**Background**

Builders of photovoltaic combiner boxes and battery cabinets protect each pole with a size NH1 knife-blade fuse link. They need an open single-pole fuse base that screws to an earthed panel, holds the link and connects two cables. A fitter isolates the circuit, then changes links with a separate insulated handle. It is a catalogue item bought largely on price, so cost matters a great deal.

**Goals**

- Carry 250 A continuously at 1500 V DC, with a link that gives off up to 32 W.
- Hold the link so that it pulls out at 110 to 350 N, also after years in a warm cabinet.
- Survive the link's let-through current, 25 kA peak.
- Keep at least 14 mm clearance and 20 mm creepage from live to earthed metal.

**Constraints**

- Link to IEC 60269-2, NH1: blades 6 mm thick and 20 mm high, 135 mm over all, body up to 75 mm long. Clips 80 mm apart inside, open 3 to 5 mm at rest. The fitter may push with 350 N.
- Terminals: M10 at 175 mm centres, tightened to 32 N m. A 120 mm² cable may pull 430 N outward, or 150 N up or down.
- Panel: two fixing screws, 25 mm apart lengthwise and 30 mm across, through openings 10.5 mm wide. Panels are drilled by hand, so accept 5 mm of error in the lengthwise spacing.
- At most 56 mm wide, so that poles can stand close together, and 95 mm high without the link.
- At most 700 g.
- Indoors in a locked cabinet; no touch protection (IP00).
- 20,000 a year.

**Design reasoning**

Three demands pull against each other. The clip needs a lot of copper for 250 A, it needs a grip that lasts when warm, and everything live must stay 20 mm of surface away from a panel that is earthed. The terminals add the roughest load: 32 N m on each nut, which tries to turn the whole clip.

**Keeping 1500 V off the panel**

My first thought is bought post insulators, one under each clip. A post has one central thread at each end, so the terminal torque simply turns the clip on it. Two 30 mm posts side by side are 60 mm wide, over the 56 allowed. In line they do not fit either: the outer one must clear the bolt's head, 37.7 mm from the clip's inner face, which puts the inner one's centre beyond the end of the foot. The 95 mm height leaves nearly 34 mm between an 8 mm carrier and a 53 mm clip. There I mould my own block, 40 x 50 x 25.5 mm, and use the same block at both ends.

Two screws hold the contact to each block. If their heads sat on top, the inner one would reach 12.25 mm from the contact's inner face, and the jaw spring's back begins at 10.55 mm. The screws therefore come up from below, out of wells 11 mm wide that leave a 5.3 mm roof. Their heads are live and face the earthed carrier. From a head the path down the well is about 17 mm, which is too little. A separate insulating plate, 35 x 45 x 2 mm, closes the wells: the path must then run 2 mm along the joint and 2 mm down the plate's edge, 21 mm in all. Straight down, counting the plate as air, it is 15.3 + 2 = 17.3 mm.

The earthed screws that hold the block enter closed M5 inserts, with 7.7 mm of solid moulding between insert and well. Block and plate are glass-filled polyester, BMC and SMC, which resist tracking and do not creep under the screws as a thermoplastic would.

**The carrier**

A solid steel bar 8 mm thick would weigh 14.7 x 5 x 0.8 x 7.85 = 462 g and take the base past 900 g. A channel in 2.5 mm sheet of the same outline weighs about 155 g. Its 5.5 mm of inside height takes the block screws' heads and washers, 3.7 + 1.2 = 4.9 mm, with 0.6 mm to spare above the panel. The flanges also stiffen it. A cable lifting with 150 N acts 75 mm outside the nearest fixing, which gives about 145 MPa at the slot; a flat 2.5 mm strip would see about 270 MPa and bend for good. Plain DC01 may yield from 140 MPa, so the sheet is HC260LA, with a guaranteed 260. It costs a little more and springs back further at the bends.

Two slots, 26.5 x 10.5 mm and diagonally opposite, let the fixings stand anywhere from 0 to 32 mm apart lengthwise. Four 3.2 mm holes take phase barriers.

**A clip that carries current and keeps its grip**

I want one piece of copper from lug to blade, with no joint to heat up. The strip is 32 x 2.5 mm, or 80 mm². The obvious clip folds two jaws up from the sides of the foot. But closed jaws measure only 4.7 + 2 x 2.5 = 9.7 mm over their outsides, so the foot would neck to 24 mm² beside them and run at 10 A/mm². Instead the strip turns up at full width, a 5 mm slit splits it into two arms, and each arm twists a quarter turn over 20 mm to become a jaw 16 mm wide. The tightest section is now at the spring's holes: 2 x 12.4 x 2.5 = 62 mm², or 4.03 A/mm². The bolt hole leaves less copper, but there the current is already passing into the lug.

The jaws lean in 3 degrees, from 6.1 mm apart at the shoulders to 4.7 mm at the throat, so the blade bears at the throat. Flares lead it in. A small corner under each jaw turns in by 1.5 mm, and the blade stops on it instead of wedging between the arms.

Each jaw opens 0.65 mm for a 6 mm blade. I estimate 233 N a jaw, of which 175 N comes from a steel spring; both figures are still to be tested. Copper alone would give 4 faces x 58 N x 0.3 = 70 N of pull-out, below the limit even before warm copper relaxes. The steel must therefore hold the link by itself, also on greased blades, at a coefficient of 0.17: that takes 110 / (4 x 0.17) = 162 N a jaw. A 3.6 mm wire, with 97 N, would leave 66 N of pull-out. The 175 N give 4 x 175 x 0.17 = 119 N when the copper has tired. That is only 9 N over the limit, on an estimate. What the steel itself loses in the warm isn't worked out, and 13 N a jaw uses up the margin; if it loses more, the springs must be pre-set warm.

A new clip may hold less. At rest its copper bears the spring's 200 N, or 200 x 175 / 285 = 123 N at the throat, and it holds that back from the blade until it relaxes. That could leave 233 - 123 = 110 N a jaw, and 4 x 110 x 0.17 = 75 N of pull-out with greased blades. If the tests confirm it, the throat must be gauged at 3.7 mm instead of 4.7. Each jaw then opens 1.15 mm, for 110 x 1.15 / 0.65 = 195 N and 4 x 195 x 0.17 = 133 N of pull-out, and a dry link still goes in at about 4 x 195 x 0.38 = 296 N.

Going in, the blades must also climb the throat's curve. An inner radius of 4.5 mm would lift a dry 0.3 to about 0.47 at the worst point: 4 x 233 x 0.47 = 438 N, over the fitter's 350. The radius is therefore 20 mm, for 4 x 233 x 0.35 = 326 N, which makes the clip some 6 mm taller.

The spring is an open loop of 4.5 mm wire. Its tips sit in 3.6 mm holes in the jaws, and its back lies on the foot behind a lanced lug. The tips press 10 mm below the throat, so the 175 N at the blade takes about 285 N there. With a 28 mm lever, the wire bends at 285 x 28 / 8.95 = 892 MPa. The tight heels raise that by about 1.39 on their inner side, to 1,240 MPa. Spring steel at 50 HRC yields at about 1,550.

**What the terminals do to it**

If all 32 N m reached the foot, two screws 20 mm apart would carry 1,600 N each: about 175 MPa of shear on a 3.4 mm core, and 1,600 / (4.8 x 5.3) = 63 MPa on the block. For this to be shared, the 4.8 mm screws fit 4.9 mm holes and act as dowels. Below, two 5.9 mm spigots, 37 mm apart, pass through the plate into 6 mm holes in the channel. They locate the block but cannot take the whole torque: at 32,000 / 37 = 865 N each, 3 mm out, they would see about 130 MPa in bending, near BMC's strength. The clamp of the block screws must hold most of it, and their tightening torque is still to be worked out for that. A cable lifting with 150 N bends the tab at the outer screw hole, 20 mm from the bolt: 3,000 / 29.2 = 103 MPa, about half of quarter-hard copper's yield.

**Making 20,000 a year**

The channel is stamped in a progressive die and zinc plated. Its slots end 1 mm from the bends, so they are pierced after bending. Blocks and plates are compression moulded; the block has 0.75 degrees of draft, everything hollow opens downward or upward, and extra coring evens the cure. The contact is blanked, formed in press tools, pierced and silver plated. Its twisted outer edge may stretch by 20% or more, so I order quarter-hard strip with 25% elongation and prove the blank in try-out. If the edge tears, the twist must grow longer, into the 6 mm of height still free. The spring is bent on a wire former, hardened, phosphated and checked for force. Half a degree at the heels shifts it by about 30 N at the blade; below 162 N a greased link sits too loosely, and above 192 N a dry one goes in too hard. Half a degree is thus too much: the heels must keep within about 0.2, or each spring be corrected to its force. Inserts, screws, bolts, nuts and washers are bought.

A fixture spreads each spring over its jaws, and the throat is set on a gauge. The contact goes on its block and is screwed from below. Plates and blocks go on the channel, and the block screws are tightened with a dummy link in both clips, since the hole and spigot play lets a clip turn by about half a degree. The terminal bolts, washers and nuts come last.

**Against the brief**

- Link fit: met. Clips 80 mm apart, 4.7 mm open.
- Pull-out, 110 to 350 N: to be tested. I expect at most 4 x 233 x 0.3 = 280 N dry, and 4 x 175 x 0.17 = 119 N with greased blades and tired copper. A new clip may hold greased blades with only 75 N, below the limit; its throat must then be gauged at 3.7 mm. Pull-out and push-in are to be measured dry and greased, before and after ageing the clips warm.
- 250 A with a 32 W link: to be tested for temperature rise.
- 25 kA peak: to be tested. The currents in the two jaws run parallel and pull them onto the blade. But where the current turns from the jaws into the link, it drives the link upward; that force must be worked out against the greased pull-out.
- Clearance and creepage: met, 17 mm against 14 and 21 mm against 20 at the screw wells, the worst place.
- Terminals: M10 at 175 mm, met. The lifting cable takes the channel to 145 of its 260 MPa. The channel's bends, the 150 N up and down, the 32 N m and the 430 N pull are to be tested, above all on the spigots and on the contact screws, which have only 2.5 mm of copper to thread into.
- Push of 350 N on the link: to be tested on the ledges.
- Panel fixings: met, 25 x 30 mm with 5 mm of error either way.
- Width 50 mm, height 89 mm: met.
- Mass 626 g, of 700 allowed: met.
- Price: not costed. Parts, tools and assembly must be priced for 20,000 a year before release.

Three weak spots stay open. The terminal bolt is loose: it needs a second spanner, and it drops out when the nut is off. Either the tab must hold its head, or the buyer must agree to a loose bolt, which he hasn't yet. At rest the spring presses each jaw with about 200 N, which bends the twist at about 150 MPa and makes the copper at the slit's end yield; that is why the throat is gauged afterwards. And life over many link changes is not worked out; the fatigue of the wire's heels and of the copper at the slit must be, before release.

design.py (build123d, millimetres) builds the pieces and their assembly, and ends with product, the parts list, where each made piece names the folder of its shop programs. Its other words: bodies: what moves as one, the first standing still; joins: how the copies of a body hold; joints: a tree, each at 0 in the pose drawn; stops: copies that meet at the end of a range; order: each copy with the way it comes from, and how far; show: about six seconds of the product at work; stands: false if it is held, hung or bolted down; mounted: what a wall, door or bench holds; carries: the load of its use; yearly: how many are made in a year; spec: the ratings, loads, sizes and flows of such a product.

FILE: design.py
"""NH1 single-pole fuse base, 250 A, 1500 V DC."""
from math import ceil, cos, hypot, pi, radians, sin, tan

from build123d import *


ON_FLOOR = (Align.CENTER, Align.CENTER, Align.MIN)
HANGING = (Align.CENTER, Align.CENTER, Align.MAX)

# IEC 60269-2, size NH1
TERMINAL_CENTRES = 175
CLIP_SPACING = 80
JAW_GAP = 4.7  # at the throat, at rest; the blades are 6 thick
FIXING_ACROSS = 30

# Channel
CHANNEL_L, CHANNEL_W, CHANNEL_H, CHANNEL_T = 147, 50, 8, 2.5
CHANNEL_BEND_R = 1.25
SLOT_L, SLOT_W, SLOT_X = 26.5, 10.5, 8  # the slots take the NH1 fixings at 25 x 30
SLOTS = [(s * SLOT_X, s * FIXING_ACROSS / 2) for s in (-1, 1)]
BARRIER_HOLE_D, BARRIER_HOLE_PITCH = 3.2, (58, 34)

# Insulating plate and block
PLATE_L, PLATE_W, PLATE_T, PLATE_R = 35, 45, 2, 1
PLATE_HOLE_D = 6.2  # for the block's spigots
BLOCK_L, BLOCK_W, BLOCK_H = 40, 50, 25.5
BLOCK_X = 57.5
BLOCK_CHAMFER, BLOCK_R = 5, 1.5
DRAFT = 0.75
GROOVE_W, GROOVE_H, GROOVE_R, GROOVE_PITCH = 3.8, 10, 1.7, 20
GROOVE_DEPTH = 5
POCKET_D, POCKET_ROOF, POCKET_R = 11, 5.3, 0.5  # wells that give the live screw heads 17 of clearance and 21 of creepage to the channel
CORE_D, CORE_PITCH = 7, (27, 22)  # coring for an even cure
RECESS_L, RECESS_W, RECESS_PITCH = 8, 9, 24
RECESS_DEPTH = 5
NOTCH_W, NOTCH_DEPTH, NOTCH_REACH = 12, 0.5, 6  # in the top's two end edges
INSERT_PITCH, BLOCK_SCREW_HOLE_D = 28, 5.5
INSERTS = [(0, s * INSERT_PITCH / 2) for s in (-1, 1)]
SPIGOT_D, SPIGOT_PLAY, SPIGOT_H, SPIGOT_X, SPIGOT_Y = 6, 0.1, 4.2, 8.5, 16.5  # they pass through the plate and key the block to the channel
SPIGOTS = [(s * SPIGOT_X, s * SPIGOT_Y) for s in (-1, 1)]
DOWEL_D = 4.9  # the contact screws fit the wells' roofs closely, and so dowel the foot against the terminal's torque

# Contact: x runs from the upright's inner face to the terminal, z up from the foot's underside
STRIP_T, STRIP_W, BEND_R = 2.5, 32, 2
FOOT_L, TAB_R, BOLT_HOLE_D = 60, 3, 10.5
SCREW_PITCH, PILOT_D = 20, 4
SCREWS = [(s * SCREW_PITCH / 2, 0) for s in (-1, 1)]
TWIST_Z, TWIST_H, TWIST_STEPS = 7, 20, 10
SLIT_W, JAW_W, JAW_L = 5, 16, 12
JAW_LEAN, JAW_LEAN_R = 3, 40  # the jaws close toward the throat, so that even a blade of 6.2 bears only there
LEDGE_L, LEDGE_W = 4, 1.5  # a corner under each jaw, lanced and turned in: the blade's seat, 26 under the tips
THROAT_R = 20  # on the blade's side; a tighter curve would take more than 350 N to push the link in
FLARE_ANGLE, FLARE_L, FLARE_R = 20, 4.5, 4
SEAT_D, SEAT_Z = 3.6, 32  # holes for the spring's tips
LUG_W, LUG_H, LUG_RISE, LUG_FLAT = 2.5, 3, 45, 1  # a lanced tongue, one thickness wide

# Jaw spring
WIRE_D, WIRE_BEND_R, WIRE_CHAMFER = 4.5, 6, 0.3
SPRING_BACK, SPRING_LEG, SPRING_ARM = 25.5, 9.3, 13.3
HEEL_ANGLE, KNEE_ANGLE = 99, 36
SPRING_LEAN = 10
SPRING_FREE = 2.15  # each heel is bent so much further than it sits: 200 N a jaw at rest, 285 N with a blade in

# Standard parts
BOLT_D, BOLT_L, BOLT_PITCH, BOLT_HEAD_H, HEX_AF, NUT_H = 10, 30, 1.5, 6.4, 17, 8  # DIN 933, DIN 934
WASHER_ID, WASHER_OD, WASHER_T = 10.5, 20, 2  # ISO 7089
LOCK10_ID, LOCK10_OD, LOCK10_T = 10.2, 18.1, 2.2  # DIN 127 B
LOCK5_ID, LOCK5_OD, LOCK5_T = 5.1, 9.2, 1.2  # DIN 127 B
PAN_D, PAN_H = 9.5, 3.7  # ISO 7045 and ISO 7049
TAPPING_D, TAPPING_L, TAPPING_PITCH, TAPPING_TIP_D = 4.8, 16, 1.6, 3.4
M5_D, M5_L, M5_PITCH = 5, 14, 0.8
INSERT_D, INSERT_L, INSERT_THREAD_L = 8, 12, 10  # closed end

# Places
BLOCK_Z = CHANNEL_H + PLATE_T
FOOT_Z = BLOCK_Z + BLOCK_H
TAB_Z = FOOT_Z + STRIP_T
NUT_Z = TAB_Z + WASHER_T + LOCK10_T
CONTACT_X, BOLT_X = CLIP_SPACING / 2, TERMINAL_CENTRES / 2
SLIT_Y = (SLIT_W + STRIP_T) / 2  # the line that an arm turns about, at the foot of the twist, and at its head
JAW_Y = (JAW_GAP + STRIP_T) / 2 + JAW_L * sin(radians(JAW_LEAN)) + (JAW_LEAN_R + THROAT_R - STRIP_T / 2) * (1 - cos(radians(JAW_LEAN)))
JAW_Z = TWIST_Z + TWIST_H
SPRING_X, SPRING_Z = 12.8, STRIP_T + WIRE_D / 2  # the spring's back, on the foot
LUG_RUN = LUG_H / tan(radians(LUG_RISE)) + (2 * BEND_R + STRIP_T) * tan(radians(LUG_RISE / 2)) + LUG_FLAT
LUG_X = SPRING_X + WIRE_D / 2 + LUG_RUN  # its root
FOOT_HOLES = [(BOLT_X - CONTACT_X, BOLT_HOLE_D), *[(BLOCK_X - CONTACT_X + x, PILOT_D) for x, _ in SCREWS]]
BLOCK_SCREWS = [(s * BLOCK_X + x, y) for s in (-1, 1) for x, y in INSERTS]
SPIGOT_HOLES = [(s * BLOCK_X + x, y) for s in (-1, 1) for x, y in SPIGOTS]


def make_channel():
    with BuildPart() as channel:
        with BuildSketch(Plane.YZ) as section:
            Rectangle(CHANNEL_W, CHANNEL_H, align=(Align.CENTER, Align.MIN))
            fillet(section.vertices().group_by(Axis.Y)[-1], CHANNEL_BEND_R + CHANNEL_T)
            Rectangle(CHANNEL_W - 2 * CHANNEL_T, CHANNEL_H - CHANNEL_T, align=(Align.CENTER, Align.MIN), mode=Mode.SUBTRACT)
            fillet(section.vertices(Select.LAST).group_by(Axis.Y)[-1], CHANNEL_BEND_R)
        extrude(amount=CHANNEL_L / 2, both=True)
        with BuildSketch():
            with Locations(*SLOTS):
                SlotOverall(SLOT_L, SLOT_W)
            with GridLocations(*BARRIER_HOLE_PITCH, 2, 2):
                Circle(BARRIER_HOLE_D / 2)
            with Locations(*BLOCK_SCREWS):
                Circle(BLOCK_SCREW_HOLE_D / 2)
            with Locations(*SPIGOT_HOLES):
                Circle(SPIGOT_D / 2)
        extrude(amount=CHANNEL_H, mode=Mode.SUBTRACT)
    return channel.part


def make_insulating_plate():
    with BuildPart() as plate:
        with BuildSketch():
            RectangleRounded(PLATE_L, PLATE_W, PLATE_R)
            with Locations(*INSERTS):
                Circle(BLOCK_SCREW_HOLE_D / 2, mode=Mode.SUBTRACT)
            with Locations(*SPIGOTS):
                Circle(PLATE_HOLE_D / 2, mode=Mode.SUBTRACT)
        extrude(amount=PLATE_T)
    return plate.part


def block_body():
    """The block's outside, chamfered across both ends."""
    with BuildPart(mode=Mode.PRIVATE) as body:
        with BuildSketch():
            RectangleRounded(BLOCK_L, BLOCK_W, BLOCK_R)
        extrude(amount=BLOCK_H, taper=DRAFT)
        with BuildSketch(Plane.XZ):
            with Locations(*[(s * (BLOCK_L / 2 - BLOCK_H * tan(radians(DRAFT))), BLOCK_H) for s in (-1, 1)]):
                RegularPolygon(BLOCK_CHAMFER, 4)
        extrude(amount=BLOCK_W, both=True, mode=Mode.SUBTRACT)
    return body.part


def make_block():
    with BuildPart() as block:
        add(block_body())
        # Two round-topped grooves in each side
        with BuildPart(mode=Mode.SUBTRACT) as grooves:
            with BuildSketch():
                with GridLocations(GROOVE_PITCH, BLOCK_W, 2, 2):
                    Rectangle(GROOVE_W, 2 * GROOVE_DEPTH)
            extrude(amount=GROOVE_H, taper=DRAFT)
            fillet(grooves.edges().filter_by(Axis.Y).group_by(Axis.Z)[-1], GROOVE_R)
        # Screw wells and coring, open below
        with BuildPart(mode=Mode.SUBTRACT) as hollows:
            with BuildSketch():
                with Locations(*SCREWS):
                    Circle(POCKET_D / 2)
                with GridLocations(*CORE_PITCH, 2, 2):
                    Circle(CORE_D / 2)
            extrude(amount=BLOCK_H - POCKET_ROOF, taper=DRAFT)
            fillet(hollows.edges().group_by(Axis.Z)[-1], POCKET_R)
        with BuildSketch(Plane.XY.offset(BLOCK_H - POCKET_ROOF)):
            with Locations(*SCREWS):
                Circle(DOWEL_D / 2 + POCKET_ROOF * tan(radians(DRAFT)))
        extrude(amount=POCKET_ROOF, taper=DRAFT, mode=Mode.SUBTRACT)
        # Spigots
        with BuildSketch():
            with Locations(*SPIGOTS):
                Circle((SPIGOT_D - SPIGOT_PLAY) / 2)
        extrude(amount=SPIGOT_H, dir=(0, 0, -1), taper=DRAFT)
        chamfer(block.edges().group_by(Axis.Z)[0], 0.4)
        # Recesses and notches under the contact
        with BuildSketch(Plane.XY.offset(BLOCK_H)):
            with GridLocations(0, RECESS_PITCH, 1, 2):
                RectangleRounded(RECESS_L, RECESS_W, BLOCK_R)
        extrude(amount=RECESS_DEPTH, dir=(0, 0, -1), taper=DRAFT, mode=Mode.SUBTRACT)
        with Locations((-BLOCK_L / 2, 0, BLOCK_H), (BLOCK_L / 2, 0, BLOCK_H)):
            Box(2 * NOTCH_REACH, NOTCH_W, NOTCH_DEPTH, align=HANGING, mode=Mode.SUBTRACT)
        seat = insert_body()
        with Locations(*INSERTS):
            add(seat, mode=Mode.SUBTRACT)
    return block.part


def twist_flanks(step):
    """Where a level cut meets the two faces of an arm, whose strip turns a quarter turn about its edge at the slit.
    Toward the top that edge lags behind, and so stands in under the blade as its ledge."""
    rise = step / TWIST_STEPS
    share = (1 - cos(pi * rise)) / 2
    rate = pi**2 / 4 / TWIST_H * sin(pi * rise)  # radians a millimetre
    inner = -STRIP_T / 2 * (1 - sin(pi * share) / 2)
    outer = (STRIP_W / 2 - SLIT_Y) * (1 - share**2) + (JAW_W - STRIP_T / 2) * share**2
    pivot = Vector(STRIP_T / 2, SLIT_Y + (JAW_Y - SLIT_Y) * share)
    across = ((inner, LEDGE_W * rise**8), (inner + LEDGE_L, 0), ((inner + LEDGE_L + outer) / 2, 0), (outer, 0))
    return [[pivot + Vector(side * STRIP_T / 2 * hypot(1, r * rate) + lag, r).rotate(Axis.Z, -90 * share) for r, lag in across]
            for side in (-1, 1)]


def twist_plane(step):
    return Plane.XY.offset(TWIST_Z + TWIST_H * step / TWIST_STEPS)


def jaw_line(out=0, flare_l=FLARE_L):
    """A jaw seen from the terminal, so far outside the middle of its strip: flat, then the flare that leads the blade in."""
    with BuildLine(mode=Mode.PRIVATE) as line:
        root = JernArc((JAW_Y + out, JAW_Z), (0, 1), JAW_LEAN_R + out, JAW_LEAN)
        flat = PolarLine(root @ 1, JAW_L, direction=root % 1)
        throat = JernArc(flat @ 1, flat % 1, THROAT_R - STRIP_T / 2 - out, -JAW_LEAN - FLARE_ANGLE)
        PolarLine(throat @ 1, flare_l, direction=throat % 1)
    return line.wire()


def lug_line():
    """The middle of the lug from its root: it steps up out of the foot and runs on flat to the spring."""
    radius, rise = BEND_R + STRIP_T / 2, radians(LUG_RISE)
    with BuildLine(mode=Mode.PRIVATE) as line:
        root = JernArc((LUG_X, STRIP_T / 2), (-1, 0), radius, -LUG_RISE)
        ramp = PolarLine(root @ 1, (LUG_H - 2 * radius * (1 - cos(rise))) / sin(rise), direction=root % 1)
        crest = JernArc(ramp @ 1, ramp % 1, radius, LUG_RISE)
        PolarLine(crest @ 1, LUG_FLAT, direction=crest % 1)
    return line.wire()


def make_contact():
    jaw, tongue = jaw_line(), lug_line()
    with BuildPart() as contact:
        with BuildSketch(Plane.YZ):
            trace(jaw, line_width=STRIP_T)
        extrude(amount=JAW_W)
        fillet(contact.faces().sort_by(Axis.Z)[-1].edges().sort_by(SortBy.LENGTH)[:2], FLARE_R)
        # The jaw's twisted shoulder, with the blade's ledge
        for step in range(TWIST_STEPS + 1):
            back, front = twist_flanks(step)
            with BuildSketch(twist_plane(step)):
                with BuildLine():
                    Spline(back[1:])
                    Line(back[-1], front[-1])
                    Spline(front[:0:-1])
                    Polyline(front[1], front[0], back[0], back[1])
                make_face()
        loft()
        mirror(about=Plane.XZ)
        # Foot and upright
        with BuildSketch(Plane.XZ) as angle:
            Polygon((0, 0), (FOOT_L, 0), (FOOT_L, STRIP_T), (STRIP_T, STRIP_T), (STRIP_T, TWIST_Z), (0, TWIST_Z), align=None)
            fillet(angle.vertices().sort_by_distance((STRIP_T, STRIP_T))[0], BEND_R)
            fillet(angle.vertices().sort_by_distance((0, 0))[0], BEND_R + STRIP_T)
        extrude(amount=STRIP_W / 2, both=True)
        fillet(contact.edges().filter_by(Axis.Z).group_by(Axis.X)[-1], TAB_R)
        with BuildSketch(Plane.YZ):  # the slit's round end
            with Locations((0, TWIST_Z)):
                Circle(SLIT_W / 2)
            Rectangle(STRIP_W, 2 * TWIST_Z, mode=Mode.INTERSECT)
        extrude(amount=STRIP_T, mode=Mode.SUBTRACT)
        # Holes for the bolt, the screws and the spring's tips
        for x, d in FOOT_HOLES:
            with Locations((x, 0, STRIP_T)):
                Hole(d / 2, STRIP_T)
        with Locations(Location((JAW_W / 2, 0, SEAT_Z), (90, 0, 0))):
            Hole(SEAT_D / 2)
        # The lug that keeps the spring's back from swinging out, and the slot that it is lanced from
        with Locations((LUG_X, 0)):
            Box(tongue.length, LUG_W, STRIP_T, align=(Align.MAX, Align.CENTER, Align.MIN), mode=Mode.SUBTRACT)
        with BuildSketch(Plane.XZ):
            trace(tongue, line_width=STRIP_T)
        extrude(amount=LUG_W / 2, both=True)
    return contact.part


def spring_half():
    """The wire's centre line, from the middle of the back to one tip."""
    with BuildLine(mode=Mode.PRIVATE) as path:
        run = Line((0, 0), (SPRING_BACK / 2, 0))
        for angle, length in ((HEEL_ANGLE, SPRING_LEG), (KNEE_ANGLE, SPRING_ARM)):
            bend = JernArc(run @ 1, run % 1, WIRE_BEND_R, angle)
            run = PolarLine(bend @ 1, length, direction=bend % 1)
    return Plane.YZ * path.wire()


def make_jaw_spring():
    path = spring_half()
    with BuildPart() as spring:
        with BuildSketch(Plane.XZ):
            Circle(WIRE_D / 2)
        sweep(path=path)
        chamfer(spring.faces().filter_by(GeomType.PLANE).sort_by(Axis.Z)[-1].edges(), WIRE_CHAMFER)
        mirror(about=Plane.XZ)
    return spring.part


def hexagon(height, both_faces):
    """An M10 hexagon with its corners turned off at 30 degrees, on top or on both faces."""
    rim, run = HEX_AF / 2 - 0.2, 2
    drop = run * tan(radians(30))
    with BuildPart(mode=Mode.PRIVATE) as body:
        with BuildSketch():
            RegularPolygon(HEX_AF / 2, 6, major_radius=False, rotation=30)
        extrude(amount=height)
        with BuildSketch(Plane.XZ):
            Polygon((0, 0), (rim, 0), (rim + run, drop if both_faces else 0), (rim + run, height - drop), (rim, height), (0, height), align=None)
        revolve(axis=Axis.Z, mode=Mode.INTERSECT)
    return body.part


def make_terminal_bolt():
    with BuildPart() as bolt:
        Cylinder(BOLT_D / 2, BOLT_L, align=HANGING)
        chamfer(bolt.edges().sort_by(Axis.Z)[0], 0.9)
        add(hexagon(BOLT_HEAD_H, both_faces=False))
    return bolt.part


def make_terminal_nut():
    with BuildPart() as nut:
        add(hexagon(NUT_H, both_faces=True))
        Hole(BOLT_D / 2)
    return nut.part


def make_washer(bore, outside, thickness, split=False):
    with BuildPart() as washer:
        Cylinder(outside / 2, thickness, align=ON_FLOOR)
        Hole(bore / 2)
        if split:
            with Locations(Location((outside / 2, 0, thickness / 2), (30, 0, 0))):
                Box(outside / 2, 0.5, 4 * thickness, mode=Mode.SUBTRACT)
    return washer.part


def make_pan_screw(d, length, tip_d, tip_l):
    with BuildPart() as screw:
        with BuildSketch(Plane.XZ) as profile:
            Polygon((0, -length), (tip_d / 2, -length), (d / 2, tip_l - length), (d / 2, 0), (PAN_D / 2, 0), (PAN_D / 2, PAN_H), (0, PAN_H), align=None)
            fillet(profile.vertices().sort_by_distance((PAN_D / 2, PAN_H))[0], 2)
        revolve(axis=Axis.Z)
        with BuildSketch(Plane.XY.offset(PAN_H)):  # cross recess
            Rectangle(d, 1)
            Rectangle(1, d)
        extrude(amount=-2.5, mode=Mode.SUBTRACT)
    return screw.part


def insert_body():
    """The outside of an insert: two bands, and a waist that anchors it."""
    # The bands are knurled against turning
    with BuildPart(mode=Mode.PRIVATE) as body:
        with BuildSketch(Plane.XZ):
            Rectangle(INSERT_D / 2, INSERT_L, align=Align.MIN)
            with Locations((INSERT_D / 2, INSERT_L / 2)):
                Rectangle(1.2, 2.5, mode=Mode.SUBTRACT)
        revolve(axis=Axis.Z)
    return body.part


def make_insert():
    with BuildPart() as insert:
        add(insert_body())
        Cylinder(M5_D / 2, INSERT_THREAD_L, align=ON_FLOOR, mode=Mode.SUBTRACT)
    return insert.part


if __name__ == "__main__":
    channel, plate, block, contact, spring = make_channel(), make_insulating_plate(), make_block(), make_contact(), make_jaw_spring()
    bolt, nut, insert = make_terminal_bolt(), make_terminal_nut(), make_insert()
    washer = make_washer(WASHER_ID, WASHER_OD, WASHER_T)
    lock10 = make_washer(LOCK10_ID, LOCK10_OD, LOCK10_T, split=True)
    lock5 = make_washer(LOCK5_ID, LOCK5_OD, LOCK5_T, split=True)
    contact_screw = make_pan_screw(TAPPING_D, TAPPING_L, TAPPING_TIP_D, 2 * TAPPING_PITCH)
    block_screw = make_pan_screw(M5_D, M5_L, 3.8, 0.6)
    ends = [Rot(0, 0, 180), Rot(0, 0, 0)]
    head_down = Rot(180, 0, 0)
    wells = [end * Pos(BLOCK_X + x, y, FOOT_Z - POCKET_ROOF) * head_down for end in ends for x, y in SCREWS]
    under_web = [Pos(x, y, CHANNEL_H - CHANNEL_T) * head_down for x, y in BLOCK_SCREWS]
    assembly = Compound(children=[
        Location((0, 0, 0)) * channel,  # Channel-1
        *[end * Pos(BLOCK_X, 0, CHANNEL_H) * plate for end in ends],  # Insulating plate
        *[end * Pos(BLOCK_X, 0, BLOCK_Z) * block for end in ends],  # Block
        *[Pos(x, y, BLOCK_Z) * insert for x, y in BLOCK_SCREWS],  # Insert
        *[end * Pos(CONTACT_X, 0, FOOT_Z) * contact for end in ends],  # Contact
        *[end * Pos(CONTACT_X + SPRING_X, 0, FOOT_Z + SPRING_Z) * Rot(0, -SPRING_LEAN, 0) * spring for end in ends],  # Jaw spring
        *[seat * lock5 for seat in wells + under_web],  # Lock washer
        *[seat * Pos(0, 0, LOCK5_T) * contact_screw for seat in wells],  # Contact screw
        *[seat * Pos(0, 0, LOCK5_T) * block_screw for seat in under_web],  # Block screw
        *[end * Pos(BOLT_X, 0, FOOT_Z) * head_down * bolt for end in ends],  # Terminal bolt
        *[end * Pos(BOLT_X, 0, TAB_Z) * washer for end in ends],  # Flat washer
        *[end * Pos(BOLT_X, 0, TAB_Z + WASHER_T) * lock10 for end in ends],  # Spring washer
        *[end * Pos(BOLT_X, 0, NUT_Z) * nut for end in ends],  # Terminal nut
    ])


def copies(name, *numbers):
    return [f"{name}-{n}" for n in numbers]


def thread(male, d, pitch, to):
    return [{"male": male, "d": d, "pitch": pitch, "from": [0, 0, 0], "to": [0, 0, to]}]


def terminal_joints(n, outward):
    """The bolt turns in the tab until it is clamped, so an open spanner holds its head; the nut runs off it to take a lug."""
    at = [outward * BOLT_X, 0, FOOT_Z]
    return [
        # With the nut off, the washers lift away and the bolt drops out of the tab
        {"name": f"head {n}", "type": "hinge", "on": "base", "moves": f"bolt {n}", "at": at, "axis": UP,
         "holds_by": [f"Terminal bolt-{n}", f"Contact-{n}"]},
        {"name": f"terminal {n}", "type": "screw", "on": f"bolt {n}", "moves": f"nut {n}", "at": at, "axis": UP,
         "pitch": BOLT_PITCH, "range": [0, NUT_OFF], "comes_out": True},
    ]


def contact_unit(n, outward):
    """A contact with its spring, screwed to its block."""
    pair = (2 * n - 1, 2 * n)
    return [
        {"group": f"clip {n}", "steps": [
            {"put": [f"Contact-{n}"]},
            # A fixture spreads the spring on its way in. The slit's end yields under it, once; the throat is then set to JAW_GAP on a gauge
            {"put": [f"Jaw spring-{n}"], "path": [[0, 0, LUG_H + 0.5], [outward * FOOT_L, 0, 0]]}]},
        {"group": f"unit {n}", "steps": [
            {"put": copies("Insert", *pair)},
            {"put": [f"Block-{n}"], "from": UP, "travel": 20},  # moulded round its inserts
            {"put": [f"@clip {n}"], "from": UP, "travel": 20},
            {"put": copies("Lock washer", *pair), "from": DOWN, "travel": 30},
            {"put": copies("Contact screw", *pair), "from": DOWN, "travel": 40}]},
    ]


UP, DOWN = [0, 0, 1], [0, 0, -1]
ENDS = ((1, -1), (2, 1))  # copy number, and the way its terminal points along x
NUT_OFF = 360 * ceil((FOOT_Z + BOLT_L - NUT_Z) / BOLT_PITCH)
PLATED = {"material": "zinc steel", "finish": "zinc steel"}

product = {
    "name": "NH1 single-pole fuse base, 250 A, 1500 V DC",
    "yearly": 20000,
    "pieces": {
        "Channel": {"folder": "channel", "material": "steel HC260LA", "finish": "zinc steel"},
        "Insulating plate": {"folder": "insulating_plate", "material": "SMC", "finish": "#9a9a9a plastic"},
        "Block": {"folder": "block", "material": "BMC", "finish": "#c8b48c plastic"},
        "Contact": {"folder": "contact", "material": "copper ETP", "finish": "silver"},
        "Jaw spring": {"folder": "jaw_spring", "material": "spring steel", "finish": "blackened steel"},
        "Insert": {"bought": "knurled moulded-in insert M5, 8 x 12, closed", "material": "brass", "finish": "brass", "grams": 3.2,
                   "threads": thread(False, M5_D, M5_PITCH, INSERT_THREAD_L)},
        "Lock washer": {"bought": "spring lock washer M5, DIN 127 B, 5.1 x 9.2 x 1.2", **PLATED, "grams": 0.4},
        "Contact screw": {"bought": "pan head tapping screw ISO 7049 ST4.8x16-F", **PLATED, "grams": 3.2,
                          "threads": thread(True, TAPPING_D, -TAPPING_PITCH, -TAPPING_L)},
        "Block screw": {"bought": "ISO7045 M5x14"},
        "Terminal bolt": {"bought": "hexagon bolt DIN 933 M10x30, 8.8", **PLATED, "grams": 28,
                          "threads": thread(True, BOLT_D, BOLT_PITCH, -BOLT_L)},
        "Flat washer": {"bought": "ISO7089 M10"},
        "Spring washer": {"bought": "spring lock washer M10, DIN 127 B, 10.2 x 18.1 x 2.2", **PLATED, "grams": 2.6},
        "Terminal nut": {"bought": "hexagon nut DIN 934 M10", **PLATED, "grams": 11, "threads": thread(False, BOLT_D, BOLT_PITCH, NUT_H)},
    },
    "joins": [*[[f"Block-{n}", name, "overmould"] for n, _ in ENDS for name in copies("Insert", 2 * n - 1, 2 * n)],
              *[[f"Jaw spring-{n}", f"Contact-{n}", "snap"] for n, _ in ENDS]],  # the tips spring 0.6 into the jaws' holes and go on pressing
    "bodies": {"base": ["Channel-1"], **{f"{name} {n}": [f"Terminal {name}-{n}"] for name in ("bolt", "nut") for n, _ in ENDS}},
    "joints": [joint for n, outward in ENDS for joint in terminal_joints(n, outward)],
    "stops": [{"joint": f"terminal {n}", "at": 0, "between": [f"Terminal nut-{n}", f"Spring washer-{n}"]} for n, _ in ENDS],
    "show": [{"move": {f"terminal {n}": angle for n, _ in ENDS}, "seconds": 3} for angle in (NUT_OFF / 2, 0)],
    "order": [
        *[step for n, outward in ENDS for step in contact_unit(n, outward)],
        {"put": ["Channel-1"]},
        {"put": copies("Insulating plate", 1, 2), "from": UP, "travel": 20},
        *[{"put": [f"@unit {n}"], "from": UP, "travel": 30} for n, _ in ENDS],
        {"put": copies("Lock washer", 5, 6, 7, 8), "from": DOWN, "travel": 20},
        {"put": copies("Block screw", 1, 2, 3, 4), "from": DOWN, "travel": 25},  # tightened with a dummy link in both clips
        {"put": copies("Terminal bolt", 1, 2), "from": DOWN, "travel": 70},
        *[{"put": copies(name, 1, 2), "from": UP, "travel": 35} for name in ("Flat washer", "Spring washer", "Terminal nut")],
    ],
    "carries": [{"on": copies("Contact", 1, 2), "newtons": 350, "way": way} for way in (DOWN, UP)],  # a link pushed in and pulled out
    "stands": False,
    "mounted": ["Channel-1"],  # its fixing screws also earth it
    "spec": {
        "mates": [["Contact-1", "NH1 base"], *[[f"Terminal bolt-{n}", "stud M10"] for n, _ in ENDS]],
        "volts": 1500, "amps": 250, "ip": 0, "grams": 626, "size": [200, 50, 88.6],
        "ka": 50, "bil_kv": 8,
        "watts_lost": 32,  # the link's greatest loss; the base adds about 6 of its own
        "loads": [{"on": "Contact-2", "newtons": newtons, "way": way, "at": [BOLT_X, 0, TAB_Z]}  # a 120 mm2 cable pulled, and dressed by hand
                  for newtons, way in ((430, [1, 0, 0]), (150, UP), (150, DOWN))],
    },
}
